**Powered fifth wheel for hospital beds**

**Who and why**
- A rental firm's hospital beds stand on four swivel castors. Porters strain themselves pushing them, and rented beds get knocked about.
- We need a bolt-on driven wheel that the porter can lower and raise.

**Performance**
- Moves 400 kg at 4 km/h or more on level floors, both ways, for 8 minutes at a time.
- Climbs 3.5% ramps, 5 m long, both ways.
- Keeps driving over level-floor unevenness of ±15 mm.
- Rises within 4 s to at least 15 mm clear, and stays up without power.
- Flat battery: the bed can still be pushed, and the wheel raised by hand.
- Survives 1,500 N upward when the bed settles on it, and sideways shoves until it skids.

**Fit**
- Four M8 bolts, 70 mm along by 76 mm across; mounting face 220 mm above the floor.
- At most 340 mm long, 260 mm wide and 10 kg.
- Bed controller: 24 V DC, two reversing two-wire outputs (9 A, 20 A for 10 s; and 1.5 A), plus inputs for two-wire position switches.

**Environment and service**
- Indoors, wiped daily with disinfectant; no marks on floors.
- Emissions to IEC 60601-1-2.
- Worn wheel changed in our workshop in 20 minutes with hand tools.

**Business**
- 3,000 a year; works cost up to €260.
- We have sheet-metal, machining, welding and assembly shops. Regular suppliers cover castings, forgings, mouldings, extrusions, rubber, springs, stampings, gears, electronics, printing and finishing.

## Design

## What 400 kg asks of one wheel

I take 2% rolling resistance. On the level that is 400 × 9.81 × 0.02 = 78 N. A 3.5% ramp makes it 400 × 9.81 × 0.055 = 216 N. With a 150 mm wheel, these are 5.9 and 16.2 N m.

The castors carry the bed, so the wheel only has grip if something presses it down. At a friction of 0.6, the level alone needs 130 N on the tread. The other load cases are 1,500 N upward, and 420 N sideways: the highest tread load at rest, 560 N, at a friction of 0.75.

## Layout under a 220 mm face

| Choice | Option | At the brief's limits | Result |
|---|---|---|---|
| Suspension | Vertical slide | A 150 mm wheel raised 20 mm leaves 50 mm above it; guides must stand beside it and slide under the 420 N | Rejected |
| | Swing arm | Two bushes about 108 mm apart take the side push | Chosen |
| Drive | Motor in line with the axle | 71 + 61 mm across the frame, plus a 121 mm motor, leaves 7 mm of the 260 for a gearbox | Rejected |
| | Brushless hub motor | Needs three phases; the controller has two wires | Rejected |
| | Brushed worm gearmotor lying along the bed | 231 mm wide overall | Chosen |
| Lift | Solenoid | Must hold about 840 N with current on | Rejected |
| | Spindle actuator | Only 67 mm between anchor pin and arm shaft with the wheel up | Rejected |
| | Crank and slotted link | Holds at dead centre | Chosen |

The arm pivots 145 mm behind the axle and 70 mm above it. It swings 16.7° between stops. At working height the wheel sits 20 mm above its lowest point, with 24 mm left upward.

The wheel stands 20 mm off the middle. The lift link occupies 15 to 19 mm on the near side, and its end comes within 70 mm of the axle. A centred 40 mm tyre would hit it.

## Pressing the wheel down

Two nested springs of opposite hand give 307 N fitted and 19 N/mm. At working height they are 13.8 mm shorter: 307 + 19 × 13.8 = 569 N. Levers of 102 and 153 mm turn that into 380 N at the tread. The arm's weight adds about 45 N.

Drive force also turns the arm, because the pivot is 125 mm above the floor. At a friction of 0.6:

- Wheel trailing: 0.6 × 425 / (1 − 0.6 × 125/153) = 500 N.
- Wheel leading: 0.6 × 425 / (1 + 0.6 × 125/153) = 171 N. A friction of 0.75 gives about 200 N.

Level driving is safe both ways. A ramp with the wheel leading is not. Stiffer springs would cure it, but they load the lift more.

## Turning it, and letting it be pushed

The motor gives 0.64 N m at 2,460 rpm and 9 A. A three-start worm on its shaft drives a 47-tooth wheel, a ratio of 15.7. With an estimated efficiency of 0.745, that is 7.4 N m and 157 rpm. At 20 A: 0.074 × 20 × 15.7 × 0.745 = 17 N m, against the ramp's 16.2.

The worm's 17° lead lets the bed push the motor round. It would lock only above a friction of about 0.29. Tooth force at 17 N m is 17 / 0.043 = 395 N. A 6001 bearing takes it as thrust both ways, held by a circlip and a steel fork.

The axle has its own two 6004 bearings in the side plates. The far one takes 1,500 × 73/105 = 1,040 N when the bed settles. A floating coupling on two crossed 5 mm pins passes torque only, and allows 0.6 mm of offset at each end. Pin shear is 17 / 0.015 / 19.6 mm² = 58 MPa.

## Lifting and holding

The crank's throw is 14 mm. Fully raised, the link pulls about 840 N, so the crank can never need more than 840 × 0.014 = 11.8 N m before friction. The bought self-locking gearmotor gives 12 N m at 1.5 A. Left to itself it would draw up to 4 A for an instant at each start, or if it stalls, and the controller's output gives 1.5 A. So it is bought with a built-in current limiter. The link's slot lets the wheel follow the floor while the crank is down. A 4 mm hexagon socket in the motor's end allows winding by hand.

## A frame for hard use

When the bed settles, the springs carry 560 N and the stop bar the rest: 940 × 159/37.3 = 4 kN. Screws in clearance holes would slip under that. The tie bars therefore have 7.95 mm pilots in reamed 8 mm holes.

The side plates are 3 mm sheet with outward lips and a bead. Flat 5 mm plates would add about 1 kg. The cost aim settles sheet and turned bar over a cast arm: no large casting die is needed, and the three tie bars share one design.

## Pieces, materials and processes

| Pieces | Material | Process |
|---|---|---|
| Top bracket, side plates, connector plate | S355, zinc | Laser, bend; plates also pressed and reamed |
| Strut lugs; pivot tube | S235, zinc | Laser; turned; all welded in |
| Tie and rear bars, sleeves, spacers, strut tube and rod, carriers, hub insert, bearing stub | 11SMnPb30 | Turned |
| Axle, coupling, output, worm and cross shafts, strut pin | C45 | Turned; coupling and worm hardened |
| Crank pin | 42CrMo4 | Turned |
| Link, crank, bearing fork | S355, black | Laser, then holes finished |
| Springs | Spring steel | Coiled, ground, peened, set |
| Wheel centre; tyre | PA6-GF30; TPU | Moulded over hub; moulded over centre |
| Gear housing and cover | A380 | Die cast, seats machined |
| Worm wheel | Acetal | Turned, broached, hobbed |
| Motor can; flux ring; switch bracket | DC01 | Deep drawn; rolled; bent |
| Brush plate; terminal cap | PA6-GF30 V0; PA6-GF30 | Moulded |
| Gaskets | NBR | Die cut |
| Motor terminals; filter board | Brass; FR4 | Laser; board |

At 3,000 a year, die casting pays for a housing with this many bosses. It asks for 1.5° of draft outside, 2° on the main core, and about 0.5 mm of stock on machined seats. The tyre grips a T-shaped rim, so it doesn't rely on bonding alone.

Bought parts include bearings, bushes, seal, magnets, laminations, commutator, brushes, lift gearmotor, switches, connectors and fasteners.

## Leads

Everything electric rides on the arm and ends at one nine-pole plug. The bed's harness needs slack for the swing. Drive leads are 2.5 mm². Two switches read the crank, and a third confirms that the arm is up. A filter board sits between the motor's terminals and its brushes.

## Assembly and wheel change

The near plate is the base. Bars, bracket, lift drive, strut, axle and gearmotor follow, then wheel, spacer, far bearing and far plate. With the arm fully down, the strut's own screw holds the springs. To change a wheel, undo three M6 screws and one M8 nut, lift the far plate off, and remove the axle's M8 screw. Bearing, spacer and wheel then slide off.

## Check against the brief

- **400 kg, 4 km/h, level:** met by calculation; 4.4 km/h, 7.4 N m against 5.9.
- **8 minutes:** to be tested; the motor is rated for ten at 9 A.
- **3.5% ramp:** wheel trailing, to be tested: the sum leaves only 5% torque in hand, on an estimated efficiency; even at half speed, 5 m takes 8 of the 10 s that 20 A may last. Wheel leading, missed: the tread holds 170 to 200 N of 216, and the porter pushes the rest. The stiffer springs are needed after all before release, for 216 × 1.49 / 0.6 = 536 N on the tread at working height instead of 425; that leaves nothing in hand on a guessed friction, so the climb is then to be tested. The strut has no room for such springs: at the top stop the outer one is 5 mm short of solid with its wire at 880 MPa, which 29% more force would make 1,140, and the lift link stands 2 mm away. A bigger strut has to be worked out.
- **±15 mm floor:** met by calculation at a friction of 0.6, against the 78 N needed; 15 mm low and leading, the springs alone still allow 100 N.
- **Lift:** met by calculation with the springs as drawn; 154° at 48°/s takes 3.2 s of the 4 allowed, with 20 mm of clearance for the 15 asked, held without current. Against the stiffer ones, with the link pulling 104 mm from the pivot, the crank needs 536 × 153/104 × 0.014 = 11 N m before friction, and 1.5 A give 12: to be tested.
- **Flat battery:** hand winding is provided; push force to be tested.
- **1,500 N and side shoves:** sized for with the springs as drawn; to be tested. The stiffer ones raise the highest tread load to about (560 − 45) × (536 − 45)/380 + 45 = 710 N, and the side push to 0.75 × 710 = 533 N; the frame has to be worked out again for that.
- **Mounting:** met; four 9 mm holes for M8, 70 × 76 mm apart, and a 220 mm face puts the wheel at its working height, 20 mm above its lowest point.
- **Size:** met as drawn; 305 × 231 mm through the whole swing, against 340 × 260.
- **Mass:** met as drawn, on estimates of 7.5 to 8.5 kg against 10; to be weighed. The bigger strut and the brake come on top, and their mass has to be worked out.
- **Controller:** met as drawn, without the brake; 9 and 20 A for the drive, the three two-wire switches each go to an input, and the limiter holds the lift to 1.5 A at starts and stalls too. That leaves 12 N m, against 425 × 153/104 × 0.014 = 8.8 N m before friction with the springs as drawn; whether the crank starts under load is to be tested.
- **Disinfectant, floor marks, emissions, 20-minute change:** to be tested.
- **€260:** not costed, so not shown; the works cost has to be added up before release, brake and bigger strut included. Sheet frame, repeated bars and free-cutting steel serve it.

Tight spots remain. The plates' rear corners pass 0.8 mm below the mounting face, so the bed must be flat there. The rental firm has yet to confirm that; if it isn't, the corners must be cut back. The strut's eye clears the tyre by less than 2 mm. The tolerances on both gaps still have to be summed. There is no brake; the castors must hold the bed. If the drive is cut on a ramp, 137 N pull the bed downhill against 78 N of rolling resistance. Before release the drive needs a brake that holds without power and can be freed by hand on a flat battery. Both of the controller's outputs are taken, so it must feed from the drive's; its room and current have to be worked out. Neither the stiffer springs nor the brake is in the model yet: it still has the softer springs, with the strut and frame sized for them.

design.py (build123d, millimetres) builds the pieces and their assembly, and ends with product, the parts list, where each made piece names the folder of its shop programs. Its other words: bodies: what moves as one, the first standing still; joins: how the copies of a body hold; joints: a tree, each at 0 in the pose drawn; stops: copies that meet at the end of a range; loops: pins that close a linkage; couples: gears, screws, belts and cables; springs: their two ends; cables: drawn only; order: each copy with the way it comes from, and how far; show: about six seconds of the product at work; stands: false if it is held, hung or bolted down; mounted: what a wall, door or bench holds; part_of: the larger machine; carries: the load of its use; yearly: how many are made in a year; spec: the ratings, loads, sizes and flows of such a product; drives: what moves each axis. Part 1 of 3:

FILE: design.py
"""Powered fifth wheel for beds and carts: a sprung swing arm, a worm gearmotor on the wheel, a crank that lifts it."""

import functools
import math

from build123d import *


# Layout. X is travel, Y the axle; (x, z) pairs are measured from the axle, and the near side is -Y.
WHEEL_R, TREAD_W, WHEEL_Y = 75, 40, 20
MOUNT_Z = 165  # the mounting face
PIVOT = (-145, 70)
STOP_BAR = (-108, 75)
NOSE_BAR, REAR_BAR, CROSS_SHAFT, STRUT_TOP = (70, 45), (-208, 135), (-2, 85.5), (-74, 146)
LIFT = (-42, 82)  # the lift crank's axis
SWING, RAISED = 16.7, 15.1  # from stop to stop, and as far as the crank lifts; the floor holds the arm halfway up
WHEEL_TURN = 22  # where the coupling's pin points

# Side plates, in their own frame: x along the top edge, y square to it
SHEET, PLATE_GAP, PLATE_SLOPE = 3, 116, 25.5
PLATE_IN = PLATE_GAP / 2
PLATE_OUT = PLATE_IN + SHEET
PLATE_REAR, PLATE_FRONT, PLATE_TOP = -201, 57, 90
PLATE_CORNERS = {(PLATE_FRONT, PLATE_TOP): 18, (PLATE_REAR, PLATE_TOP): 12, (PLATE_REAR, -PLATE_FRONT): 40, (PLATE_FRONT, -PLATE_FRONT): PLATE_FRONT}
BENT_SHEET = "structural steel S355MC"  # EN 10149-2: the cold-forming quality, which bears the tight bends of plates, bracket and connector plate
LIP_R, LIP_H, LIP_RELIEF = 2, 8, 3
LIPS = [(0, PLATE_FRONT, 4, 68), (90, PLATE_TOP, -33, 185), (180, -PLATE_REAR, -74, 12)]  # facing, distance, from, to
BEAD_FROM, BEAD_TO, BEAD_Y, BEAD_HALF, BEAD_FLANK, BEAD_H, BEAD_R = -147, -22, 42, 7.5, 4, 2.5, 1.5
PLATE_HOLE, PLATE_HOLE_D, GROMMETS, GROMMET_D = (15, 80), 10, [(59, 57), (-49, 34.5)], 12
NOTCH_W, NOTCH_R, NOTCH_TURN = 5, 26, 15
PLATE_THREAD = 3  # tapped through the plates
CLEAR = {3: 3.4, 4: 4.5, 5: 5.5, 6: 6.6, 8: 9}  # clearance holes

# Top bracket
BRACKET_W, BRACKET_R, WEB_FRONT, WEB_REAR = 113.5, 3, -45, -148
CHEEK_IN = BRACKET_W / 2 - SHEET
CHEEK_TOP = MOUNT_Z - SHEET - BRACKET_R
LEG_TOP, LEG_FOOT = (-210, 128), (-188, 60)  # the cheek's rear edge
CHEEK = [((WEB_FRONT, CHEEK_TOP), 0), ((WEB_REAR, CHEEK_TOP), 0), ((-165, 147), 6), ((-215.5, 142), 7), ((-215.5, 129), 6), (LEG_TOP, 0), (LEG_FOOT, 8),
         ((-150, 54), 20), ((-92, 62), 12), ((-96, 121), 3), ((-64.5, 104), 2), ((-61, 110.5), 2), ((-102, 131), 1.5), ((WEB_FRONT, 131), 5)]
FLANGE_FROM, FLANGE_TO, FLANGE_H = 9, 57, 16  # the stiffening flange along the rear edge
MOUNT_HOLES = [(x, y) for x in (-135, -65) for y in (-38, 38)]  # for M8
WEB_NOTCH_Y, WEB_NOTCH_W, WEB_NOTCH_DEEP = 32, 20, 3
CHEEK_HOLES = {STRUT_TOP: 10, (-67, 136): 4}
LUG_GAP, LUG_R, LUG_BACK, TENON_W, TENON_X = 19.6, 8, 22, 12, -7
STOP_SLOT = 13.6
PIVOT_BUSH = (12, 14, 7, 20)  # bore, outside, length, flange; the flanges take the wheel's side load
PIVOT_TUBE_D = 18  # welded through both cheeks, so that they bear that load as one frame

# Bars and strut
BAR_D, BAR_THREAD, BAR_TAPPED = 11.96, 6, 18
BAR_PILOT, PILOT_HOLE, PILOT_LEAD = (7.95, 2.5), 8, 0.4  # tie bars and leg spacers stand in reamed holes, which locate them and take their shear
CROSS_D, CROSS_SHOULDER, CROSS_END, CROSS_THREAD = 11.96, 50, 71, 8
SLEEVE_BORE, NEAR_SLEEVE_D, FAR_SLEEVE_D = 12.1, 16, 15
EYE, EYE_R, EYE_BUSH = 18, 8, (12, 14, 15)
EYE_SIDE = EYE / 2 + 0.2
STRUT_L = math.dist(STRUT_TOP, CROSS_SHAFT)
SEAT_D, TOP_SEAT, LOW_SEAT = 26, 11, 11  # the springs' seats, from the pin and from the cross shaft
SEAT_STEP = (18.8, 2)  # centres the outer spring and seats the inner one
GUIDE_D, TUBE_END, ROD_END, TUBE_BORE, ROD_BUSH = 12.6, 48.5, 56, 8.2, (8, 10, 8)
ROD_THREAD, ROD_TAPPED, HEAD_BORE = 5, 27, 9.8  # a screw in the rod's end draws the springs up, and its head keeps the strut together
SPRING_L = STRUT_L - TOP_SEAT - LOW_SEAT  # 307 N fitted, 19 N/mm: 425 N on the tread halfway up, 350 and 490 at 10 mm lower and higher, 560 at the top stop
OUTER_SPRING = (26, 3.4, 9, 88.5, SPRING_L, "right")  # outside, wire, active coils, free, fitted, hand
INNER_SPRING = (17.8, 2.3, 12.5, 83, SPRING_L - 2 * SEAT_STEP[1], "left")
PIN_D, PIN_HEAD, PIN_GROOVE = 8, 9.6, (6, 0.75)  # DIN 6799 groove

# Lift
THROW, LIFT_RANGE, LIFT_TURN = 14, 170, 45  # the range is from stop to stop
LIFT_UP = 162  # dead centre, where the up switch stops the crank; the down switch stops it as far from the other stop
CRANK_PIN = (LIFT[0], LIFT[1] + THROW)
LINK_L = math.dist(STRUT_TOP, CRANK_PIN)
LINK_T, LINK_Y, LINK_TOP_R, LINK_END_R, LINK_SLOT, LINK_TRAVEL = 4, -15, 11, 8, 9.2, 32
LINK_BUSH = (PIN_D, 12, 8, 16, 2)  # bore, outside, length, flange and its thickness
CRANK_T, CRANK_Y, CRANK_HUB_R, CRANK_R = 6, -19.5, 10, 22
LIFT_SQUARE, CRANK_SQUARE = 8.96, 9.15  # the gearmotor's 9 h11 square, and the crank's, which slips over any of them; the set screw takes up the play
STOP_PIN, STOP_PIN_R = (6, 16, 1.2), 18
LIFT_FACE_Y, LIFT_BOX, LIFT_CAN, LIFT_SHAFT_D, HAND_KEY = -26, (52, 40, 25), (36, 63), 13, 4
LIFT_FEET = [(10, -12), (-42, 12), (-42, -12)]

# Connector plate and switch bracket: x forward from the tab, z away from the side plate
THIN, THIN_R = 2, 2
PLUG_AT, PLUG_TURN, PLUG_Z, PLUG_CUTOUT = (-126, 130.5), -8, 32, 25
PLUG_BASE = [(THIN_R, -18), (56, -8), (58, 0), (THIN_R, 18)]
PLUG_TAB = [(-18, THIN + THIN_R), (18, THIN + THIN_R), (24, 23), (24, 34), (16, 53), (-16, 53), (-24, 34), (-24, 23)]
PLUG_PITCH, PLUG_BACK = 7.5, 19
PLUG_SCREWS, PLUG_TAB_HOLES, TIE_SLOT = [(10, 8), (10, -8)], [(-20, 31), (20, 31)], (23, 2.5, 3, 11)
SWITCH_AT, SWITCH_TURN, SWITCH_Z = (-60, 94.5), -16, 1
SWITCH_BASE = [(THIN_R, -9), (15, -9), (28, 5), (28, 15), (20, 16), (THIN_R, 11)]
SWITCH_TAB = [(-9, THIN + THIN_R), (11, THIN + THIN_R), (11, 23), (-9, 23)]
SWITCH_SCREWS = [(23, 10.5), (11, 0)]
TIE_R, CLIP_AT, CLIP_REACH, CLIP_DROP = 7, -55, 16, 8  # the harness's ties; the front one clips on the near plate's lip
SENSOR, SENSOR_NOSE, SENSOR_HOLES = (16, 20, 8), (6.5, 4, -4.5), [(-4.5, -13), (4.5, -13)]  # nose: across, length, offset

# Axle and wheel
B6004, B6002, B6001, B608 = (20, 42, 12), (15, 32, 9), (12, 28, 8), (8, 22, 7)  # bore, outside, width
K6 = 0.009  # a bearing's journal over its bore
CENTRE_HOLE = 4  # for grinding between centres
CARRIER_PILOT, CARRIER_FLANGE, CARRIER_D, CARRIER_L, CARRIER_LIP, CARRIER_LIP_D, CARRIER_PCD = 47, 68, 48, 19, 2, 38, 58
CARRIER_TURN, CARRIER_GROOVE = 40, (44.5, 1.85)  # DIN 472 groove
BEARING_OUT = PLATE_OUT - CARRIER_LIP
BEARING_IN = BEARING_OUT - B6004[2]
HUB_FROM, HUB_TO, HUB_D, HUB_BORE = -28, 20, 30, 20.05  # from the wheel's middle
AXLE_END, AXLE_GROOVE, SHAFT_END_D = -74, (19, 1.3), 14.98  # DIN 471 groove
WHEEL_SEAT, FAR_FLOAT, AXLE_THREAD, AXLE_TAPPED, AXLE_WASHER = 19.99, 1, 8, 16, (8.4, 23, 4)  # wheel, spacer and far bearing slide on, and one screw clamps them; that bearing floats in its carrier
AXLE_KEY, AXLE_KEY_Y, SPACER_D = (6, 32, 3.5, 2.8), 16, 26  # DIN 6885: width, length, depth in shaft, depth in hub
DRIVE_PIN, DRIVE_PIN_HOLE, AXLE_PIN_Y, OUTPUT_PIN_Y = (5, 30, 0.8), 4.97, -67, -82
COUPLING_D, COUPLING_L, COUPLING_BORE, COUPLING_SLOT = 26, 23, 16.2, (5.08, 7, 0.5)  # it floats on two crossed pins, and takes 0.6 of offset at each
CENTRE = [(HUB_D / 2, HUB_FROM), (17.8, HUB_FROM), (18.2, -14), (20.5, -8), (45, -8), (49.5, -19), (56.5, -19), (57, -20), (58.7, -20), (59, -2), (64, -2), (64.2, -14), (67.2, -14),
          (67.5, 0), (67.2, 14), (64.2, 14), (64, 2), (59, 2), (58.7, 20), (55.8, 20), (55.2, -15.5), (52, -15.5), (47.5, -4.5), (18.2, -4.5), (17.7, 16), (HUB_D / 2, 16)]
WEB_HOLES, RIM_HOLES, RIBS = (39, 3, 7), (61.5, 12, 3.5), (6, 2.6, 12)  # radius, count, size; count, thickness, top
TYRE_IN, TYRE_EDGE, TYRE_R, TYRE_SEAM = 58, 73.5, 3.5, (0.8, 0.2)

# Gear housing: origin on the axle in the cover's face, z toward the cover
CASE_Y, CASE_R, CASE_DEEP, ROOM_R, ROOM_DEEP = -130, 52, 25, 47, 22
DRAFT, CORE_DRAFT = 1.5, 2
WORM_Y, WORM_Z = 52, -13
HEAD = (-45, 24, 30, 88)  # the flat head over the worm: left, right, bottom, top
HEAD_DEEP, TUNNEL_R, CHANNEL_R, CHANNEL = 16, 15.5, 12.5, (-42, 21)
POCKET, POCKET_DEEP = (-42, 20.5, 67.5, 84.5), 13  # for the filter board
BLOCK_R, BLOCK_TOP, BLOCK_END, BLOCK_BORE = 8, -3, 45, 10
CORE_PLUG, CORE_PLUG_X = (BLOCK_BORE + 0.09, 3.5, 0.75), 31.5  # DIN 443
FLANGE_R, FLANGE_BACK, FLANGE_FACE, FLANGE_SCREW = 38.5, -48, -55, 31
DOME_R, DOME_AT, DOME_H = 8, (49, 12), 2.6
FLANGE_RIB_Y, FLANGE_RIB_T, FLANGE_RIB_TOP, FLANGE_PIP_R = 63, 1.6, 25, 1.8
SPIGOT_R, SPIGOT_END, RECESS_R, RECESS_FLOOR, NOSE_R, NOSE_END, WORM_PASS = 34.18, -69, 31.5, -51, 17, -58, 23.5
FORK_SCREW_R, WIRE_HOLE, WIRE_HOLE_D = 28, (74.5, -5.5), 8
SCREW_R, LUG_D, LUG_DEEP, DOWEL_LUG_DEEP, DOWEL_D = 54.5, 10, 11.5, 9.5, 3
LEG_R, LEG_ANGLES, LEG_END, LEG_TIP_R, LEG_ROOT = 45, (30, 150, 270), -59, 7, (41.5, 11.5)
LEG_SPACER_D, LEG_SPACER_BORE = 11, 6.3
LEG_LEAD = 0.25  # a small chamfer in the leg and a square shoulder on the spacer leave the casting a seat that bears the screw's preload
GUSSETS, GUSSET_CORE = [(17, 24.5, 34), (22, 33, HEAD_DEEP)], (-47.6, -43.6, 26, 33)  # tie the flange to the case and a leg
HUB_R, HUB_END, SEAL = 19.5, -41, (15, 26, 7)
BOARD_AT, BOARD, BOARD_Z, BOARD_HOLES = (-18.5, WIRE_HOLE[0]), (45, 12, 1.6), -8.5, [(5.5, 0), (18.5, 0)]
BOARD_TOP = BOARD_Z + BOARD[2]
LEAD_D, LEAD_PAD, LEAD_PAD_HOLE = 3, (-19.5, 2.6), 3  # 2.5 mm2, thin wall
BLADE_T, BLADE_Y, BLADE_PINS, BLADE_PIN, BLADE_HOLE = 0.8, 2.5, (-6.5, -1.5), (1.6, 3), 1.9  # the motor's terminals, on the board
BLADE_POST, BLADE_TOP, TAB, TAB_Z = (-17.3, -11.3), 27, (8, 6.3), 19  # DIN 46244 tab 6.3 x 0.8
STOCK = 0.48  # on faces that are machined after casting
GASKET_T, GASKET_SHEET = 0.5, 0.6  # screwed down, and as cut

# Gear cover, stub and terminal cap: z from the cover's underside
COVER_T, CROWN_R, CROWN_H, RING_R, BOSS_R, BOSS_TOP = 3, (35, 30), 2, 44, (16, 13.5), 10.5
STUB_SEAT, STUB_FROM, STUB_D, STUB_END, STUB_BUSH = 20, 2.5, 24.5, 22.5, (12, 16, 12)
PAD, DIMPLE = (5, 75, 14, 10), (12.5, 65.5)
CAP_AT, CAP, CAP_WALL, CAP_CHAMFER, CAP_WINDOW = (-24, 68.5), (28, 26, 26.5), 1.6, 2, (5.2, 11.4)
CAP_DRAFT, CAP_FRONT_DRAFT, CAP_TOE = 1, 3, 0.5  # the front leans more, from a foot that stands out, as the mould shuts on itself in its window
CAP_SCREWS, CAP_RIB, COVER_WINDOW = [(-6, -9), (6, -9)], (1.2, 4), (-36.5, -20, 70.3, 78.7)
MOTOR_PLUG = (18, 9.2, 8.6)

# Worm set
MODULE, TEETH, STARTS, LEAD_ANGLE, PRESSURE, BACKLASH = 1.75, 47, 3, 17, 20, 0.2
WORM_PITCH = math.pi * MODULE / math.cos(math.radians(LEAD_ANGLE))
GEAR_R = WORM_PITCH * TEETH / (2 * math.pi)
WORM_R = WORM_Y - GEAR_R
WORM_HALF, GEAR_W, GEAR_CHAMFER = 17, 14, 0.8
GEAR_HEX, GEAR_COLLAR_D = 26, 32  # the wheel drives a hexagon, hot or cold, between a collar and a circlip
GEAR_SHIM, GEAR_GROOVE = (25, 35, 1), (23.9, 1.3)  # DIN 988 shim, DIN 471 groove
WORM_ROOT_GAP = WORM_PITCH / 2 - 2.5 * MODULE * math.tan(math.radians(PRESSURE)) + BACKLASH

# Drive motor: z is X along the armature
CAN_R, CAN_T, CAN_END, CAN_R_BOTTOM, CAN_R_MOUTH, CAN_POCKET = 36, 2, -163, 4, 3, -175
CAN_FACE = FLANGE_FACE - GASKET_T
DRAIN_Z, DRAIN_TURN, DRAIN_D = -120, -57, 3
POLE_TURN = DRAIN_TURN  # the drain and the flux ring's seam lie behind a pole's middle, where no flux crosses
BRUSH_TURN = POLE_TURN  # with a symmetrical lap winding, brushes on the poles' axis switch the coils in the gaps, so the motor runs alike both ways
SHAFT_REAR, SHAFT_FRONT, FRONT_BUSH, FRONT_BUSH_X = -170.2, 30, (8, 12, 8), 22
WORM_GROOVE, FORK_T, FORK_BORE, FORK_SLOT = (11.5, 1.1), 3, 24.4, 21  # the 6001 takes the worm's thrust both ways, held by a DIN 471 circlip and the fork
CAN_SEAT, CAN_MOUTH_D = SHAFT_REAR - 0.6, 2 * SPIGOT_R + 0.04  # the 608 floats in its seat, which is bored in line with the mouth
CORE_R, CORE_Z, CORE_BORE, SLOTS, WINDING_END = 24, (-145, -93), 11, 12, -157
COMMUTATOR_R, COMMUTATOR_Z, COMMUTATOR_BORE = 12, (-82, -64), 11.5
MAGNET_Z, MAGNET_ARC, AIR_GAP, GLUE_GAP = CORE_Z, 115, 0.6, 0.05
FLUX_T, FLUX_L, FLUX_SEAM_ARC = 2, 66, 6  # the flux ring doubles the iron behind the magnets; its open seam leads from both ends of the can to the drain
FLUX_R, FLUX_FROM = CAN_R - CAN_T - GLUE_GAP, (sum(MAGNET_Z) - FLUX_L) / 2
BRUSH_PLATE_R, BRUSH_PLATE_T, BRUSH_PLATE_BORE, BRUSH_FOOT, BRUSH_FOOT_TURN = 31, 2.5, 29, (5.6, 2), 150
BRUSH_PLATE_Z = NOSE_END - FORK_T - BRUSH_FOOT[1] - BRUSH_PLATE_T
BRUSH, BRUSH_BOX, BRUSH_STUDS = (7, 11, 22.5), (14.5, 29.5, 0.5), (21, 26.5)

UP = (Align.CENTER, Align.CENTER, Align.MIN)
DOWN = (Align.CENTER, Align.CENTER, Align.MAX)


def polar(r, angle):
    return r * math.cos(math.radians(angle)), r * math.sin(math.radians(angle))


def turned(point, angle, at=(0, 0)):
    c, s = polar(1, angle)
    return at[0] + c * point[0] - s * point[1], at[1] + s * point[0] + c * point[1]


def bearing_to(a, b):
    return math.degrees(math.atan2(b[1] - a[1], b[0] - a[0]))


def stepped(start, *steps, lead=0.5):
    """The (radius, z) contour of a turned piece from its (diameter, end) steps, with a lead-in chamfer on each outside edge."""
    points, radii = [], [0, *(d / 2 for d, _ in steps), 0]
    for k, (d, end) in enumerate(steps):
        r = d / 2
        before, after = min(lead, (r - radii[k]) / 2), min(lead, (r - radii[k + 2]) / 2)
        points += [(r - before, start), (r, start + before)] if before > 0.1 else [(r, start)]
        points += [(r, end - after), (r - after, end)] if after > 0.1 else [(r, end)]
        start = end
    return points


def bored(d, start, end, lead=0.5):
    return [(d / 2 + lead, start), (d / 2, start + lead), (d / 2, end - lead), (d / 2 + lead, end)]


def centres(contour, d=CENTRE_HOLE):
    """The inner contour of a shaft with a centre hole in each end."""
    start, end = contour[0][1], contour[-1][1]
    return [(d / 2, start), (0, start + d / 2), (0, end - d / 2), (d / 2, end)]


def outline(corners, plane=Plane.XY):
    """A closed outline from (point, radius) corners."""
    with BuildSketch(plane) as sketch:
        face = Face(Wire.make_polygon([point for point, _ in corners]))
        add(face if face.normal_at().Z > 0 else -face)
        for point, radius in corners:
            if radius:
                fillet(sketch.vertices().sort_by_distance((*point, 0))[0], radius)
    return sketch.sketch


def section(outside, inside=None):
    """Half the section of a round piece, between two (radius, z) contours."""
    inside = inside or [(0, outside[0][1]), (0, outside[-1][1])]
    return outline([(p, 0) for p in outside + inside[::-1]], Plane.XZ)


def disc(r, at=(0, 0), plane=Plane.XY):
    with BuildSketch(plane) as sketch:
        with Locations(at):
            Circle(r)
    return sketch.sketch


def box_outline(left, right, bottom, top, r, plane=Plane.XY):
    return outline([(p, r) for p in ((left, bottom), (right, bottom), (right, top), (left, top))], plane)


def bend_section(r, t, height, plane):
    """A square bend that starts at the plane's origin, on the sheet's underside, and rises to height."""
    with BuildSketch(plane) as sketch:
        with Locations((0, r + t)):
            Circle(r + t)
            Circle(r, mode=Mode.SUBTRACT)
        Rectangle(r + t, r + t, align=Align.MIN, mode=Mode.INTERSECT)
        if height > r + t:
            with Locations((r, r + t)):
                Rectangle(t, height - r - t, align=Align.MIN)
    return sketch.sketch


def keyway(key, radius, z):
    """The outline of a key's seat on the +x side of a shaft, on its floor."""
    with BuildSketch(Plane((radius - key[2], 0, z), (0, 0, 1), (1, 0, 0))) as sketch:
        SlotOverall(key[1], key[0])
    return sketch.sketch


DOWEL_ANGLES = {184: 194.5, 325: 315}  # each beside a screw
COVER_SCREWS = [*(polar(SCREW_R, a) for a in (29.5, 139, 264, *DOWEL_ANGLES.values())), (-37.5, 86), (19, 83)]
DOWELS = [polar(SCREW_R, a) for a in DOWEL_ANGLES]
LEGS = [polar(LEG_R, a) for a in LEG_ANGLES]
CARRIER_SCREWS = [polar(CARRIER_PCD / 2, CARRIER_TURN + a) for a in (0, 120, 240)]
CAN_SCREWS = [(FLANGE_SCREW, FLANGE_SCREW), (-FLANGE_SCREW, -FLANGE_SCREW)]
SENSOR_WINDOW = turned((-THIN - SENSOR[2] / 2, SENSOR_NOSE[2]), SWITCH_TURN, SWITCH_AT)
MOTOR_PLANE = Plane((0, WORM_Y, WORM_Z), (0, -1, 0), (1, 0, 0))  # the motor's frame, in the gear housing


# ---------------------------------------------------------------- frame


def plate_holes(near_side):
    """A side plate's plain and tapped holes as {(x, y): diameter}, and the pilots' holes as {(x, y): z of the mouth}, in its own frame."""
    plain = {PLATE_HOLE: PLATE_HOLE_D}
    pilots = {p: 0 for p in (PIVOT, STOP_BAR, NOSE_BAR)}
    tapped = {p: PLATE_THREAD for p in CARRIER_SCREWS}
    if near_side:
        pilots |= {p: SHEET for p in LEGS}
        plain |= {CROSS_SHAFT: CLEAR[BAR_THREAD], SENSOR_WINDOW: 8.5} | {p: GROMMET_D for p in GROMMETS} | {turned(p, LIFT_TURN, LIFT): CLEAR[5] for p in LIFT_FEET}
        tapped |= {turned(p, PLUG_TURN, PLUG_AT): PLATE_THREAD for p in PLUG_SCREWS} | {turned(p, SWITCH_TURN, SWITCH_AT): PLATE_THREAD for p in SWITCH_SCREWS}
    else:
        plain |= {CROSS_SHAFT: CLEAR[CROSS_THREAD]} | {p: CLEAR[6] for p in LEGS}
    return [{turned(p, PLATE_SLOPE): d for p, d in holes.items()} for holes in (plain, tapped, pilots)]


def carrier_opening():
    with BuildSketch() as opening:
        Circle(CARRIER_PILOT / 2 + 0.1)
        with PolarLocations(0, 6, NOTCH_TURN + PLATE_SLOPE - 20):
            Rectangle(NOTCH_R, NOTCH_W, align=(Align.MIN, Align.CENTER))
    return opening.sketch


def plate_flat():
    """What stays flat of a side plate: its outline, less the lips and their reliefs."""
    with BuildSketch() as flat:
        add(outline(list(PLATE_CORNERS.items())))
        for facing, edge, start, end in LIPS:
            with Locations(Rot(0, 0, facing)):
                with Locations((edge - LIP_R - SHEET, start - LIP_RELIEF)):
                    Rectangle(10, end - start + 2 * LIP_RELIEF, align=Align.MIN, mode=Mode.SUBTRACT)
                with Locations(*[(edge - LIP_R - SHEET, y) for y in (start - LIP_RELIEF / 2, end + LIP_RELIEF / 2)]):
                    Circle(LIP_RELIEF / 2, mode=Mode.SUBTRACT)  # the reliefs end round, past the bend, so that no crack starts at a lip's root
    return flat.sketch


def lip_plane(facing, edge, end):
    return Plane(turned((edge - LIP_R - SHEET, end), facing), polar(1, facing), polar(1, facing - 90))


def bead(outer):
    """The stiffening bead, up to its outer or its inner skin."""
    z = SHEET * outer
    half = BEAD_HALF - (0 if outer else SHEET * math.tan(math.atan2(BEAD_H, BEAD_FLANK) / 2))
    foot, crest = (BEAD_R, BEAD_R + SHEET) if outer else (BEAD_R + SHEET, BEAD_R)
    flank = [((half + 2, z - 1), 0), ((half + 2, z), 0), ((half, z), foot), ((half - BEAD_FLANK, z + BEAD_H), crest)]
    with BuildPart() as bump:
        whole = flank + [((-r, h), f) for (r, h), f in flank[::-1]]
        extrude(outline(whole, Plane((BEAD_FROM, BEAD_Y, 0), (0, 1, 0), (1, 0, 0))), BEAD_TO - BEAD_FROM, dir=(1, 0, 0))
        for x, way in ((BEAD_FROM, 1), (BEAD_TO, -1)):
            end = outline(flank + [((0, z + BEAD_H), 0), ((0, z - 1), 0)], Plane((x, BEAD_Y, 0), (0, way, 0), (way, 0, 0)))
            revolve(end, Axis((x, BEAD_Y, 0), (0, 0, 1)), 180)
    return bump.part


def side_plate(near_side):
    with BuildPart() as plate:
        extrude(plate_flat(), SHEET)
        for facing, edge, start, end in LIPS:
            extrude(bend_section(LIP_R, SHEET, LIP_H, lip_plane(facing, edge, end)), end - start, dir=polar(1, facing - 90))
        add(bead(True))
        add(bead(False), mode=Mode.SUBTRACT)
        extrude(carrier_opening(), SHEET, mode=Mode.SUBTRACT)
        plain, tapped, pilots = plate_holes(near_side)
        for at, d in (plain | tapped).items():
            with Locations(at):
                Hole(d / 2, SHEET)
        for at, z in pilots.items():
            with Locations(Plane((*at, z), z_dir=(0, 0, 1 if z else -1))):
                CounterSinkHole(PILOT_HOLE / 2, PILOT_HOLE / 2 + PILOT_LEAD, SHEET, 90)
        if not near_side:
            mirror(about=Plane.XY, mode=Mode.REPLACE)
    return plate.part


def make_near_plate():
    return side_plate(True)


def make_far_plate():
    return side_plate(False)


def cheek_flat():
    """A cheek's flat, with the holes for bar and tube and the arc slot that stops the arm."""
    with BuildSketch() as cheek:
        add(outline(CHEEK))
        with Locations(Location(LEG_TOP, bearing_to(LEG_TOP, LEG_FOOT))):
            with Locations((FLANGE_FROM - SHEET, BRACKET_R + SHEET)):
                Rectangle(FLANGE_TO - FLANGE_FROM + 2 * SHEET, 10, align=(Align.MIN, Align.MAX), mode=Mode.SUBTRACT)
        with Locations(REAR_BAR):
            Circle(CLEAR[BAR_THREAD] / 2, mode=Mode.SUBTRACT)
        with Locations(PIVOT):
            Circle(PIVOT_TUBE_D / 2 + 0.1, mode=Mode.SUBTRACT)
        radius = math.dist(PIVOT, STOP_BAR)
        play = math.degrees((STOP_SLOT - BAR_D) / 2 / radius)
        with BuildLine(mode=Mode.PRIVATE):
            arc = CenterArc(PIVOT, radius, bearing_to(PIVOT, STOP_BAR) + play, SWING - 2 * play)
        SlotArc(arc, STOP_SLOT, mode=Mode.SUBTRACT)
    return cheek.sketch


def web_flat():
    with BuildSketch() as web:
        with Locations((WEB_REAR, 0)):
            Rectangle(WEB_FRONT - WEB_REAR, 2 * (CHEEK_IN - BRACKET_R), align=(Align.MIN, Align.CENTER))
        with Locations(*MOUNT_HOLES):
            Circle(CLEAR[8] / 2, mode=Mode.SUBTRACT)
        with Locations((WEB_FRONT, -WEB_NOTCH_Y), (WEB_FRONT, WEB_NOTCH_Y)):
            RectangleRounded(2 * WEB_NOTCH_DEEP, WEB_NOTCH_W, 1.5, mode=Mode.SUBTRACT)
        with Locations(*[(STRUT_TOP[0] + TENON_X, side * (LUG_GAP + SHEET) / 2) for side in (-1, 1)]):
            Rectangle(TENON_W + 0.2, SHEET + 0.2, mode=Mode.SUBTRACT)
    return web.sketch


def make_top_bracket():
    along = bearing_to(LEG_TOP, LEG_FOOT)
    x, z = turned((FLANGE_FROM, BRACKET_R + SHEET), along, LEG_TOP)
    (ax, az), (ox, oz) = polar(1, along), polar(1, along - 90)
    with BuildPart() as bracket:
        extrude(Plane.XZ.offset(CHEEK_IN) * cheek_flat(), SHEET, dir=(0, -1, 0))
        corner = Plane((WEB_REAR, BRACKET_R - CHEEK_IN, MOUNT_Z), (0, -1, 0), (1, 0, 0))
        extrude(bend_section(BRACKET_R, SHEET, 0, corner), WEB_FRONT - WEB_REAR, dir=(1, 0, 0))
        flange = Plane((x, -BRACKET_W / 2, z), (ox, 0, oz), (ax, 0, az))
        extrude(bend_section(BRACKET_R, SHEET, FLANGE_H, flange), FLANGE_TO - FLANGE_FROM, dir=(ax, 0, az))
        mirror(about=Plane.XZ)
        extrude(Plane.XY.offset(MOUNT_Z) * web_flat(), SHEET, dir=(0, 0, -1))
        for at, d in CHEEK_HOLES.items():
            extrude(disc(d / 2, at, Plane.XZ.offset(CHEEK_IN)), SHEET, mode=Mode.SUBTRACT)
    return bracket.part


def lug_outline():
    top = MOUNT_Z - SHEET - STRUT_TOP[1]
    with BuildSketch() as lug:
        add(outline([((LUG_R, top), 0), ((-LUG_BACK, top), 0), ((-LUG_R, -LUG_R), LUG_R), ((LUG_R, -LUG_R), LUG_R)]))
        with Locations((TENON_X, top)):
            Rectangle(TENON_W, 2 * SHEET)
    return lug.sketch


def make_strut_lug():
    with BuildPart() as lug:
        extrude(lug_outline(), SHEET)
        Hole(PIN_D / 2)
    return lug.part


def piloted(d, length, edge=0.3):
    """The contour of a bar with a pilot beyond each of its shoulders, which are chamfered by edge."""
    pilot, long = BAR_PILOT
    ends = stepped(-long, (pilot, length + long), lead=0.3)
    return [*ends[:2], (pilot / 2, 0), *stepped(0, (d, length), lead=edge), (pilot / 2, length), *ends[2:]]


TIE_BAR, PLAIN_BAR = piloted(BAR_D, PLATE_GAP), stepped(0, (BAR_D, 2 * CHEEK_IN))


def tapped_bar(contour):
    with BuildPart() as bar:
        revolve(section(contour))
        with Locations(Plane.XY.offset(contour[-1][1]), Plane.YX.offset(-contour[0][1])):
            Cylinder(BAR_THREAD / 2, BAR_TAPPED, align=DOWN, mode=Mode.SUBTRACT)
    return bar.part


def make_tie_bar():
    return tapped_bar(TIE_BAR)


def make_rear_bar():
    return tapped_bar(PLAIN_BAR)


CROSS_RELIEF = (6.3, 2.5)
CROSS = stepped(-PLATE_IN, (CROSS_D, CROSS_SHOULDER), (CROSS_RELIEF[0], CROSS_SHOULDER + CROSS_RELIEF[1]), (CROSS_THREAD, CROSS_END))


def make_cross_shaft():
    with BuildPart() as shaft:
        revolve(section(CROSS))
        with Locations((0, 0, -PLATE_IN)):
            Cylinder(BAR_THREAD / 2, BAR_TAPPED, align=UP, mode=Mode.SUBTRACT)
    return shaft.part


def sleeve_contours(d, bore, length, lead=0.3):
    return stepped(0, (d, length), lead=lead), bored(bore, 0, length, lead)


def sleeve(*sizes):
    with BuildPart() as ring:
        revolve(section(*sleeve_contours(*sizes)))
    return ring.part


NEAR_SLEEVE = (NEAR_SLEEVE_D, SLEEVE_BORE, PLATE_IN - EYE_SIDE)
FAR_SLEEVE = (FAR_SLEEVE_D, SLEEVE_BORE, CROSS_SHOULDER - EYE_SIDE)
LEG_GAP = -CASE_Y + LEG_END - PLATE_OUT
LEG_SPACER = piloted(LEG_SPACER_D, LEG_GAP, edge=0), [(LEG_SPACER_BORE / 2, z) for z in (-BAR_PILOT[1], LEG_GAP + BAR_PILOT[1])]
PIVOT_TUBE = [(PIVOT_TUBE_D / 2, z) for z in (0, BRACKET_W)], bored(PIVOT_BUSH[1], 0, BRACKET_W, 0.3)
WHEEL_SPACER = (SPACER_D, 20.1, BEARING_IN - FAR_FLOAT - WHEEL_Y - HUB_TO)


def make_near_sleeve():
    return sleeve(*NEAR_SLEEVE)


def make_far_sleeve():
    return sleeve(*FAR_SLEEVE)


def make_leg_spacer():
    with BuildPart() as spacer:
        revolve(section(*LEG_SPACER))
    return spacer.part


def make_pivot_tube():
    with BuildPart() as tube:
        revolve(section(*PIVOT_TUBE))
    return tube.part


def make_wheel_spacer():
    return sleeve(*WHEEL_SPACER)


def plug_base():
    with BuildSketch() as base:
        add(outline([(p, 2 * (p[0] > THIN_R)) for p in PLUG_BASE]))
        with Locations(*PLUG_SCREWS):
            Circle(CLEAR[PLATE_THREAD] / 2, mode=Mode.SUBTRACT)
        with Locations(TIE_SLOT[:2]):
            Rectangle(*TIE_SLOT[2:], mode=Mode.SUBTRACT)
    return base.sketch


def plug_tab():
    with BuildSketch() as tab:
        add(outline([(p, 4 * (p[1] > THIN + THIN_R)) for p in PLUG_TAB]))
        with Locations(*PLUG_TAB_HOLES):
            Circle(CLEAR[3] / 2, mode=Mode.SUBTRACT)
        with Locations((0, PLUG_Z)):
            Rectangle(PLUG_CUTOUT, PLUG_CUTOUT, mode=Mode.SUBTRACT)
    return tab.sketch


def switch_base():
    with BuildSketch() as base:
        add(outline([(p, 3 * (p[0] > THIN_R)) for p in SWITCH_BASE]))
        with Locations(*SWITCH_SCREWS):
            Circle(CLEAR[PLATE_THREAD] / 2, mode=Mode.SUBTRACT)
    return base.sketch


def switch_tab():
    with BuildSketch() as tab:
        add(outline([(p, 2 * (p[1] > THIN + THIN_R)) for p in SWITCH_TAB]))
        with Locations(*[(x, SWITCH_Z - y) for x, y in SENSOR_HOLES]):
            Circle(CLEAR[3] / 2, mode=Mode.SUBTRACT)
    return tab.sketch


def angle_bracket(base, tab, root):
    with BuildPart() as bracket:
        extrude(base, THIN)
        corner = Plane((THIN_R, root[0][0], 0), (-1, 0, 0), (0, 1, 0))
        extrude(bend_section(THIN_R, THIN, 0, corner), root[1][0] - root[0][0], dir=(0, 1, 0))
        extrude(Plane.YZ * tab, THIN, dir=(-1, 0, 0))
    return bracket.part


def make_connector_plate():
    return angle_bracket(plug_base(), plug_tab(), PLUG_TAB)


def make_switch_bracket():
    return angle_bracket(switch_base(), switch_tab(), SWITCH_TAB)


# ---------------------------------------------------------------- strut and lift

TUBE = stepped(-8, (19, TOP_SEAT - 2), (SEAT_D, TOP_SEAT), (SEAT_STEP[0], TOP_SEAT + SEAT_STEP[1]), (GUIDE_D, TUBE_END))
TUBE_STOP = STRUT_L - ROD_END
TUBE_INSIDE = [(HEAD_BORE / 2, TUBE[0][1]), *((d / 2, TUBE_STOP) for d in (HEAD_BORE, TUBE_BORE)), *((d / 2, TUBE_END - ROD_BUSH[2]) for d in (TUBE_BORE, ROD_BUSH[1])),
               *bored(ROD_BUSH[1], 0, TUBE_END, 0.3)[2:]]
ROD = stepped(-EYE / 2, (SEAT_D, LOW_SEAT), (SEAT_STEP[0], LOW_SEAT + SEAT_STEP[1]), (GUIDE_D, LOW_SEAT + SEAT_STEP[1] + 2), (ROD_BUSH[0] - 0.05, ROD_END), lead=0.3)
PIN_HEAD_Y = LINK_Y + LINK_BUSH[4] - LINK_BUSH[2] - 0.2
PIN_CLIP, PIN_DIMPLE = LUG_GAP / 2 + SHEET + 0.1 - PIN_HEAD_Y, 3
STRUT_PIN = [*stepped(-2.5, (PIN_HEAD, 0))[:2], (PIN_HEAD / 2, 0), ((PIN_D - 0.06) / 2, 0), *stepped(0, (PIN_D - 0.06, PIN_CLIP + 2.8))[2:]]
CRANK_STUD = stepped(-1.5, (12, 0), (9, LINK_T + 0.7), (PIN_D + 0.04, LINK_T + 0.7 + CRANK_T), lead=0.3)


def make_strut_tube():
    with BuildPart() as tube:
        revolve(section(TUBE, TUBE_INSIDE))
        extrude(disc(PIN_D / 2, plane=Plane.YZ), SEAT_D, both=True, mode=Mode.SUBTRACT)
    return tube.part


def make_strut_rod():
    half = EYE / 2
    with BuildPart() as rod:
        revolve(section(ROD))
        with Locations((0, 0, half)):
            Cylinder(SEAT_D, EYE, align=DOWN, mode=Mode.SUBTRACT)
        extrude(outline([((-half, -half), EYE_R), ((half, -half), EYE_R), ((half, half), 0), ((-half, half), 0)], Plane.YZ), half, both=True)
        extrude(disc(EYE_BUSH[1] / 2, plane=Plane.YZ), half, both=True, mode=Mode.SUBTRACT)
        with Locations((0, 0, ROD_END)):
            Cylinder(ROD_THREAD / 2, ROD_TAPPED, align=DOWN, mode=Mode.SUBTRACT)
    return rod.part


def coil_spring(d, wire, _coils, _free, fitted, _hand):
    with BuildPart() as spring:
        Cylinder(d / 2, fitted, align=UP)
        Hole(d / 2 - wire)
    return spring.part


def make_outer_spring():
    return coil_spring(*OUTER_SPRING)


def make_inner_spring():
    return coil_spring(*INNER_SPRING)


def make_strut_pin():
    with BuildPart() as pin:
        revolve(section(STRUT_PIN, [*centres(STRUT_PIN, PIN_DIMPLE)[:2], (0, STRUT_PIN[-1][1])]))
        revolve(box_outline(PIN_GROOVE[0] / 2, PIN_D, PIN_CLIP, PIN_CLIP + PIN_GROOVE[1], 0, Plane.XZ), mode=Mode.SUBTRACT)
    return pin.part


def lever_outline(big, small, length):
    """Two round ends joined by their tangents."""
    lean = math.degrees(math.acos((big - small) / length))
    (ax, ay), (bx, by) = polar(big, lean), turned((small, 0), lean, (length, 0))
    with BuildSketch() as lever:
        with BuildLine():
            ThreePointArc((ax, ay), (-big, 0), (ax, -ay))
            Line((ax, -ay), (bx, -by))
            ThreePointArc((bx, -by), (length + small, 0), (bx, by))
            Line((bx, by), (ax, ay))
        make_face()
    return lever.sketch


def link_outline():
    with BuildSketch() as link:
        add(lever_outline(LINK_TOP_R, LINK_END_R, LINK_L))
        with Locations((LINK_L - LINK_TRAVEL / 2, 0)):
            SlotCenterToCenter(LINK_TRAVEL, LINK_SLOT, mode=Mode.SUBTRACT)  # lets the wheel follow the floor
    return link.sketch


def make_lift_link():
    with BuildPart() as link:
        extrude(link_outline(), LINK_T)
        Hole(LINK_BUSH[1] / 2)
    return link.part


def crank_outline():
    """A sector, whose two edges meet the stop pin and whose rim the switches see."""
    down = 180 - LIFT_TURN  # where the stop pin stands, seen from the crank
    with BuildSketch() as crank:
        Circle(CRANK_R)
        Polygon((0, 0), *(polar(2 * CRANK_R, down + LIFT_RANGE * k / 2) for k in range(3)), align=None, mode=Mode.SUBTRACT)
        for angle in (down, down + LIFT_RANGE):
            Rectangle(2 * CRANK_R, STOP_PIN[0], rotation=angle, align=(Align.MIN, Align.CENTER), mode=Mode.SUBTRACT)
        Circle(CRANK_HUB_R)
        fillet(crank.vertices(), 0.8)
    return crank.sketch


def make_lift_crank():
    with BuildPart() as crank:
        extrude(crank_outline(), CRANK_T)
        Box(CRANK_SQUARE, CRANK_SQUARE, CRANK_T, align=UP, mode=Mode.SUBTRACT)
        with Locations((THROW, 0)):
            Hole(PIN_D / 2)
        extrude(disc(1.5, (0, CRANK_T / 2), Plane.XZ), CRANK_HUB_R + 1, mode=Mode.SUBTRACT)  # M3
    return crank.part


def make_crank_pin():
    with BuildPart() as pin:
        revolve(section(CRANK_STUD))
    return pin.part


# ---------------------------------------------------------------- axle and wheel

CARRIER = stepped(0, (CARRIER_PILOT, SHEET), (CARRIER_FLANGE, 2 * SHEET), (CARRIER_D, CARRIER_L))
CARRIER_BORE = [(CARRIER_LIP_D / 2, 0), (CARRIER_LIP_D / 2, CARRIER_LIP), (B6004[1] / 2, CARRIER_LIP), *bored(B6004[1], 0, CARRIER_L)[2:]]
CARRIER_CLIP = CARRIER_LIP + B6004[2]
FAR_BEARING_Y = BEARING_IN - FAR_FLOAT
AXLE = stepped(AXLE_END, (SHAFT_END_D, -BEARING_OUT - 3.5), (B6004[0] + K6, -BEARING_IN), (25, WHEEL_Y + HUB_FROM), (WHEEL_SEAT, FAR_BEARING_Y + B6004[2] - 1))


def make_bearing_carrier():
    with BuildPart() as carrier:
        revolve(section(CARRIER, CARRIER_BORE))
        with Locations((0, 0, CARRIER_CLIP)):
            Cylinder(CARRIER_GROOVE[0] / 2, CARRIER_GROOVE[1], align=UP, mode=Mode.SUBTRACT)
        with PolarLocations(CARRIER_PCD / 2, 3):
            Hole(CLEAR[PLATE_THREAD] / 2)
    return carrier.part


def make_axle():
    with BuildPart() as axle:
        revolve(section(AXLE, centres(AXLE)))
        revolve(box_outline(AXLE_GROOVE[0] / 2, B6004[0], -BEARING_OUT - AXLE_GROOVE[1], -BEARING_OUT, 0, Plane.XZ), mode=Mode.SUBTRACT)
        extrude(keyway(AXLE_KEY, B6004[0] / 2, AXLE_KEY_Y), AXLE_KEY[0], mode=Mode.SUBTRACT)
        extrude(disc(DRIVE_PIN_HOLE / 2, (0, AXLE_PIN_Y), Plane.YZ), SHAFT_END_D, both=True, mode=Mode.SUBTRACT)
        with Locations((0, 0, AXLE[-1][1])):
            Cylinder(AXLE_THREAD / 2, AXLE_TAPPED, align=DOWN, mode=Mode.SUBTRACT)
    return axle.part


COUPLING = (COUPLING_D, COUPLING_BORE, COUPLING_L, 0.5)
HUB = [(HUB_D / 2, HUB_FROM), *stepped(HUB_FROM, (HUB_D, HUB_TO))[2:]], bored(HUB_BORE, HUB_FROM, HUB_TO)


def make_coupling():
    width, deep, corner = COUPLING_SLOT
    with BuildPart() as coupling:
        add(sleeve(*COUPLING))
        for plane, end in ((Plane.XZ, 0), (Plane.YZ, COUPLING_L)):
            extrude(box_outline(-width / 2, width / 2, end - deep, end + deep, corner, plane), COUPLING_D, both=True, mode=Mode.SUBTRACT)
    return coupling.part


def make_hub_insert():
    with BuildPart() as hub:  # knurled outside
        revolve(section(*HUB))
        with Locations((0, 0, HUB_FROM)):
            Box(B6004[0] / 2 + AXLE_KEY[3], AXLE_KEY[0], HUB_TO - HUB_FROM, align=(Align.MIN, Align.CENTER, Align.MIN), mode=Mode.SUBTRACT)
    return hub.part


@functools.cache
def make_wheel_centre():
    count, thick, top = RIBS
    with BuildPart() as centre:
        revolve(outline([(p, {3: 2, 4: 3, 5: 1}.get(k, 0)) for k, p in enumerate(CENTRE)], Plane.XZ))
        with BuildPart(mode=Mode.PRIVATE) as rib:  # on the far side
            with BuildSketch(Plane.YZ):
                Polygon((-thick / 2, -16), (thick / 2, -16), (thick / 2 - 0.4, top), (0.4 - thick / 2, top), align=None)
            extrude(amount=60)
            revolve(outline([(p, 0) for p in ((17, -5), (47, -5), (51.5, -16), (57, -16), (57, top), (17, top))], Plane.XZ), mode=Mode.INTERSECT)
        with PolarLocations(0, count):
            add(rib.part)
        for radius, holes, d in (WEB_HOLES, RIM_HOLES):
            with PolarLocations(radius, holes, 90):
                with Locations((0, 0, -3 if d < 5 else -9)):
                    Cone(d / 2, d / 2 + 0.1, 6, align=UP, mode=Mode.SUBTRACT)
    return centre.part


def tread():
    half, (wide, high) = TREAD_W / 2, TYRE_SEAM
    with BuildSketch(Plane.XZ) as crown:
        with BuildLine():
            Polyline((TYRE_EDGE, -half), (TYRE_IN, -half), (TYRE_IN, half), (TYRE_EDGE, half))
            Polyline((WHEEL_R - high, -wide / 2), (WHEEL_R, 0), (WHEEL_R - high, wide / 2))  # the mould's seam
            for side in (-1, 1):
                TangentArc((WHEEL_R - high, side * wide / 2), (TYRE_EDGE, side * half), tangent=(-0.02, side))
        make_face()
        fillet(crown.vertices().filter_by(lambda v: abs(v.X - TYRE_EDGE) < 0.01), TYRE_R)
    return crown.sketch


def make_tyre():
    with BuildPart() as tyre:
        revolve(tread())
        add(make_wheel_centre(), mode=Mode.SUBTRACT)
    return tyre.part


# ---------------------------------------------------------------- gearmotor


def case_lands(plane=Plane.XY):
    """The outlines that together make the face between housing and cover."""
    webs = [polar(SCREW_R - 1.5, (a + b) / 2) for a, b in DOWEL_ANGLES.items()]
    return [disc(CASE_R, plane=plane), box_outline(*HEAD, 4, plane), *(disc(LUG_D / 2, p, plane) for p in COVER_SCREWS + DOWELS + webs)]


def flange_relief():
    """Where cover and gasket give way to the motor flange."""
    return box_outline(-70, FLANGE_BACK + 0.4, 15.3, 70, 0)


def motor_flange(plane=Plane.XY):
    with BuildSketch(plane) as flange:
        add(outline([((x, y), FLANGE_R - FLANGE_SCREW if x == y else FLANGE_R - 0.5) for x, y in ((FLANGE_R, FLANGE_R), (-FLANGE_R, FLANGE_R), (-FLANGE_R, -FLANGE_R), (FLANGE_R, -FLANGE_R))]))
    return flange.sketch


def behind_flange():
    """All that lies on the motor's side of the flange's drafted back."""
    lean = FLANGE_BACK - 80 * math.tan(math.radians(1))
    with BuildPart() as wedge:
        extrude(outline([(p, 0) for p in ((FLANGE_BACK, 0), (lean, 80), (-100, 80), (-100, -80), (lean, -80))], Plane.XZ.offset(-8)), 110, dir=(0, 1, 0))
    return wedge.part


def cast_seat(d, mouth, floor):
    """A bearing seat as cast: a lead-in, then a drafted wall with stock for the boring head."""
    return [(d / 2 + 0.5, mouth), (d / 2 - 0.26, mouth + math.copysign(0.76, floor - mouth)), (d / 2 - STOCK, floor)]


@functools.cache
def housing_rooms():
    """What the core on the cover's side leaves hollow."""
    lean = math.tan(math.radians(CORE_DRAFT))
    with BuildPart() as channel:
        with BuildSketch(Plane.YZ.offset(CHANNEL[0])):
            with Locations((WORM_Y, WORM_Z)):
                Circle(CHANNEL_R - 0.5)
            Polygon(*[(WORM_Y + side * (CHANNEL_R - 0.5 + lean * (z - WORM_Z)), z) for side, z in ((-1, WORM_Z), (1, WORM_Z), (1, 0), (-1, 0))], align=None)
        extrude(amount=CHANNEL[1] - CHANNEL[0])
        extrude(box_outline(*CHANNEL, WORM_Y - 20, WORM_Y + 20, 0), -30, taper=CORE_DRAFT, mode=Mode.INTERSECT)
    with BuildPart() as pocket:
        extrude(box_outline(*POCKET, 2), -POCKET_DEEP, taper=CORE_DRAFT)
        for at in COVER_SCREWS[-2:]:
            with Locations(at):
                Cone(LUG_D / 2 + POCKET_DEEP * lean - 0.2, LUG_D / 2 - 0.2, POCKET_DEEP, align=DOWN, mode=Mode.SUBTRACT)
        x, y = COVER_SCREWS[-2]
        extrude(box_outline(POCKET[0] - 1, x, y - LUG_D / 2 + 0.5, y, 0), -POCKET_DEEP, taper=-CORE_DRAFT, mode=Mode.SUBTRACT)  # ties the boss to the wall
        with Locations((*BOARD_AT, BOARD_Z)):
            with Locations(*BOARD_HOLES):
                Cone(3.9, 3.7, POCKET_DEEP + BOARD_Z, align=DOWN, mode=Mode.SUBTRACT)
    steps = [*cast_seat(B6002[1], -ROOM_DEEP, -ROOM_DEEP - B6002[2]), *cast_seat(SEAL[1], -ROOM_DEEP - B6002[2], HUB_END + 1), (0, HUB_END + 1)]
    with BuildPart() as rooms:
        revolve(outline([((0, 0), 0), ((ROOM_R, 0), 0), ((ROOM_R - ROOM_DEEP * lean, -ROOM_DEEP), 1), *((p, 0) for p in steps)], Plane.XZ))
        add([channel.part, pocket.part])
        with Locations(*[(*polar(LEG_ROOT[0] - 0.6, a), -ROOM_DEEP) for a in LEG_ANGLES]):
            Cone(3.2, 4.2, 13.5, align=DOWN)  # cores the legs out
        with Locations(*COVER_SCREWS):
            Cone(1.25, 1.4, 7, align=DOWN)
    return rooms.part


@functools.cache
def housing_bore():
    """What the slide on the motor's side leaves hollow."""
    floor = NOSE_END + B6001[2]
    with BuildPart() as bore:
        revolve(outline([(p, 0) for p in ((0, SPIGOT_END), (RECESS_R + 0.6, SPIGOT_END), (RECESS_R, RECESS_FLOOR), (NOSE_R + 0.3, RECESS_FLOOR), (NOSE_R, NOSE_END),
                                          *cast_seat(B6001[1], NOSE_END, floor), (WORM_PASS / 2, floor), (WORM_PASS / 2 - 0.3, CHANNEL[0] + 2), (0, CHANNEL[0] + 2))], Plane.XZ))
        with PolarLocations(FORK_SCREW_R + 0.5, 2):
            with Locations((0, 0, NOSE_END)):
                Cone(3.9, 4.1, RECESS_FLOOR - NOSE_END, align=UP, mode=Mode.SUBTRACT)  # bosses for the fork
    return MOTOR_PLANE * bore.part

def block_core():
    with BuildPart() as pin:
        with Locations(MOTOR_PLANE.offset(BLOCK_END)):
            Cone(3.4, 4, BLOCK_END - CHANNEL[1] + 2, align=DOWN)
    return pin.part


@functools.cache
def housing_casting():
    with BuildPart() as flange:
        extrude(motor_flange(MOTOR_PLANE.offset(FLANGE_BACK)), FLANGE_FACE - FLANGE_BACK, taper=DRAFT)
        add(behind_flange(), mode=Mode.INTERSECT)
        extrude(disc(SPIGOT_R + STOCK, plane=MOTOR_PLANE.offset(FLANGE_FACE)), SPIGOT_END - FLANGE_FACE, taper=DRAFT / 2)
    with BuildPart() as head:
        extrude(box_outline(FLANGE_BACK - 4, *HEAD[1:], 4), -HEAD_DEEP, taper=DRAFT)
        extrude(disc(TUNNEL_R, (WORM_Y, WORM_Z), Plane.YZ), 60, both=True)
        extrude(box_outline(FLANGE_BACK - 4, *HEAD[1:], 4), -30, taper=DRAFT, mode=Mode.INTERSECT)
    with BuildPart() as dome:
        y, z = DOME_AT
        extrude(outline([((y - DOME_R - 0.5, -1), 0), ((y + DOME_R + 0.5, -1), 0), ((y + DOME_R, z + DOME_R), DOME_R - 0.2), ((y - DOME_R, z + DOME_R), DOME_R - 0.2)], Plane.YZ.offset(FLANGE_BACK - 2)), DOME_H + 2)
        extrude(box_outline(-70, FLANGE_BACK + DOME_H, 30, 70, 0, Plane.XY.offset(-1)), 30, taper=DRAFT, mode=Mode.INTERSECT)
    with BuildPart() as rib:  # on the flange's back, with an ejector's pip
        half = FLANGE_RIB_T / 2 + 0.45
        extrude(box_outline(FLANGE_BACK - 2, FLANGE_BACK + DOME_H, FLANGE_RIB_Y - half, FLANGE_RIB_Y + half, 0, Plane.XY.offset(-1)), FLANGE_RIB_TOP, taper=1)
        with Locations((FLANGE_BACK - 0.8, FLANGE_RIB_Y, -1)):
            Cone(FLANGE_PIP_R + 0.5, FLANGE_PIP_R, FLANGE_RIB_TOP + 1, align=UP)
    with BuildPart() as housing:
        extrude(disc(CASE_R), -CASE_DEEP, taper=DRAFT)
        fillet(housing.edges().sort_by(Axis.Z)[0], 3)
        extrude(disc(HUB_R, plane=Plane.XY.offset(-CASE_DEEP)), HUB_END + CASE_DEEP, taper=DRAFT)
        add([head.part, flange.part, dome.part, rib.part])
        for k, land in enumerate(case_lands()[2:]):
            extrude(land, -LUG_DEEP if k < len(COVER_SCREWS) else -DOWEL_LUG_DEEP, taper=DRAFT)
        for bottom, top, deep in GUSSETS:
            extrude(box_outline(FLANGE_BACK - 4, -40, bottom, top, 0), -deep, taper=DRAFT)
        for angle in LEG_ANGLES:
            loft([disc(LEG_ROOT[1], polar(LEG_ROOT[0], angle)), disc(LEG_TIP_R, polar(LEG_R, angle), Plane.XY.offset(LEG_END - STOCK))])
            with Locations((*polar(LEG_R, angle), LEG_END - STOCK)):
                Cone(2.3, 1.9, 19, align=UP, mode=Mode.SUBTRACT)
            extrude(Rot(0, 0, angle) * box_outline(HUB_R - 2, LEG_R - 6, -1.7, 1.7, 0, Plane.XY.offset(1 - CASE_DEEP)), -14, taper=DRAFT)  # rib
        nose = [((WORM_Y - BLOCK_R, BLOCK_TOP), 1), ((WORM_Y - BLOCK_R, WORM_Z - BLOCK_R), BLOCK_R - 0.5), ((WORM_Y + BLOCK_R, WORM_Z - BLOCK_R), BLOCK_R - 0.5), ((WORM_Y + BLOCK_R, BLOCK_TOP), 1)]
        extrude(outline(nose, Plane.YZ.offset(BLOCK_END)), CHANNEL[1] - BLOCK_END, taper=-1)
        add([housing_rooms(), housing_bore(), block_core()], mode=Mode.SUBTRACT)
        with Locations((0, 0, HUB_END)):
            Cone(SEAL[1] / 2 + 0.5, SEAL[1] / 2 - STOCK, 1, align=UP, mode=Mode.SUBTRACT)  # leads the seal in
        extrude(box_outline(*GUSSET_CORE, 1.9, Plane.XY.offset(-4)), LEG_END, taper=-1.2, mode=Mode.SUBTRACT)
    return housing.part


LEG_TAPPED, LEG_BORED, COVER_TAPPED, FLANGE_TAPPED, FORK_TAPPED, DOWEL_DEEP, PILOT_D, PILOT_DEEP = 19, 3, 8, 7, 6.5, 7, 2.3, 5.6
WIRE_HOLE_END, BUSH_DRILLED = POCKET[0] + 0.8, FRONT_BUSH_X + FRONT_BUSH[2] + 0.6


def make_gear_housing():
    with BuildPart() as housing:
        add(housing_casting())
        with Locations((0, 0, LEG_END)):
            Box(2 * CASE_R + 10, 2 * CASE_R + 10, 2, align=DOWN, mode=Mode.SUBTRACT)
            with Locations(*LEGS):
                Cylinder(3, LEG_TAPPED, align=UP, mode=Mode.SUBTRACT)  # M6
                Cylinder(PILOT_HOLE / 2, LEG_BORED, align=UP, mode=Mode.SUBTRACT)
                Cone(PILOT_HOLE / 2 + LEG_LEAD, PILOT_HOLE / 2, LEG_LEAD, align=UP, mode=Mode.SUBTRACT)
        with Locations((0, 0, -ROOM_DEEP)):
            Cylinder(B6002[1] / 2, B6002[2], align=DOWN, mode=Mode.SUBTRACT)
            Cylinder(SEAL[1] / 2, -HUB_END - ROOM_DEEP, align=DOWN, mode=Mode.SUBTRACT)
        with Locations(*COVER_SCREWS):
            Cylinder(2, COVER_TAPPED, align=DOWN, mode=Mode.SUBTRACT)  # M4
        with Locations(*DOWELS):
            Cylinder(DOWEL_D / 2, DOWEL_DEEP, align=DOWN, mode=Mode.SUBTRACT)
        with Locations((*BOARD_AT, BOARD_Z)):
            with Locations(*BOARD_HOLES):
                Cylinder(PILOT_D / 2, PILOT_DEEP, align=DOWN, mode=Mode.SUBTRACT)
        extrude(disc(WIRE_HOLE_D / 2, WIRE_HOLE, Plane.YZ.offset(FLANGE_FACE)), WIRE_HOLE_END - FLANGE_FACE, mode=Mode.SUBTRACT)
        with BuildSketch(MOTOR_PLANE.offset(FLANGE_FACE)):
            Circle(SPIGOT_R + 2)
            Circle(SPIGOT_R, mode=Mode.SUBTRACT)
        extrude(amount=SPIGOT_END - FLANGE_FACE, mode=Mode.SUBTRACT)
        with Locations(MOTOR_PLANE.offset(FLANGE_FACE)):
            with Locations(*CAN_SCREWS):
                Cylinder(2, FLANGE_TAPPED, align=UP, mode=Mode.SUBTRACT)  # M4
        with Locations(MOTOR_PLANE.offset(NOSE_END)):
            Cylinder(B6001[1] / 2, B6001[2], align=UP, mode=Mode.SUBTRACT)
            with PolarLocations(FORK_SCREW_R, 2):
                Cylinder(1.5, FORK_TAPPED, align=UP, mode=Mode.SUBTRACT)  # M3
        with Locations(MOTOR_PLANE.offset(CHANNEL[1] - 2)):
            Cylinder(FRONT_BUSH[1] / 2, FRONT_BUSH_X + FRONT_BUSH[2] - CHANNEL[1] + 2, align=UP, mode=Mode.SUBTRACT)
            Cylinder(FRONT_BUSH[1] / 2 - 0.1, BUSH_DRILLED - CHANNEL[1] + 2, align=UP, mode=Mode.SUBTRACT)
        with Locations(MOTOR_PLANE.offset(BLOCK_END)):
            Cylinder(BLOCK_BORE / 2, BLOCK_END - FRONT_BUSH_X, align=DOWN, mode=Mode.SUBTRACT)
            Cone(BLOCK_BORE / 2, BLOCK_BORE / 2 + 0.5, 0.5, align=DOWN, mode=Mode.SUBTRACT)
    return housing.part


def cover_hollows():
    """What the core under the cover leaves hollow."""
    holes = {p: CLEAR[4] for p in COVER_SCREWS} | {turned(p, 0, CAP_AT): CLEAR[3] for p in CAP_SCREWS}
    with BuildPart() as hollows:
        Cone(CROWN_R[0] - 1, CROWN_R[1] - 1, STUB_FROM, align=UP)
        with Locations((0, 0, STUB_FROM)):
            Cone(STUB_SEAT / 2 - 0.3, STUB_SEAT / 2 - 0.6, BOSS_TOP - STUB_FROM, align=UP)
        for at, d in holes.items():
            with Locations(at):
                Cone(d / 2 + 0.15, d / 2, COVER_T, align=UP)
        extrude(box_outline(*COVER_WINDOW, 1), COVER_T, taper=CORE_DRAFT)  # the terminals pass through
    return hollows.part
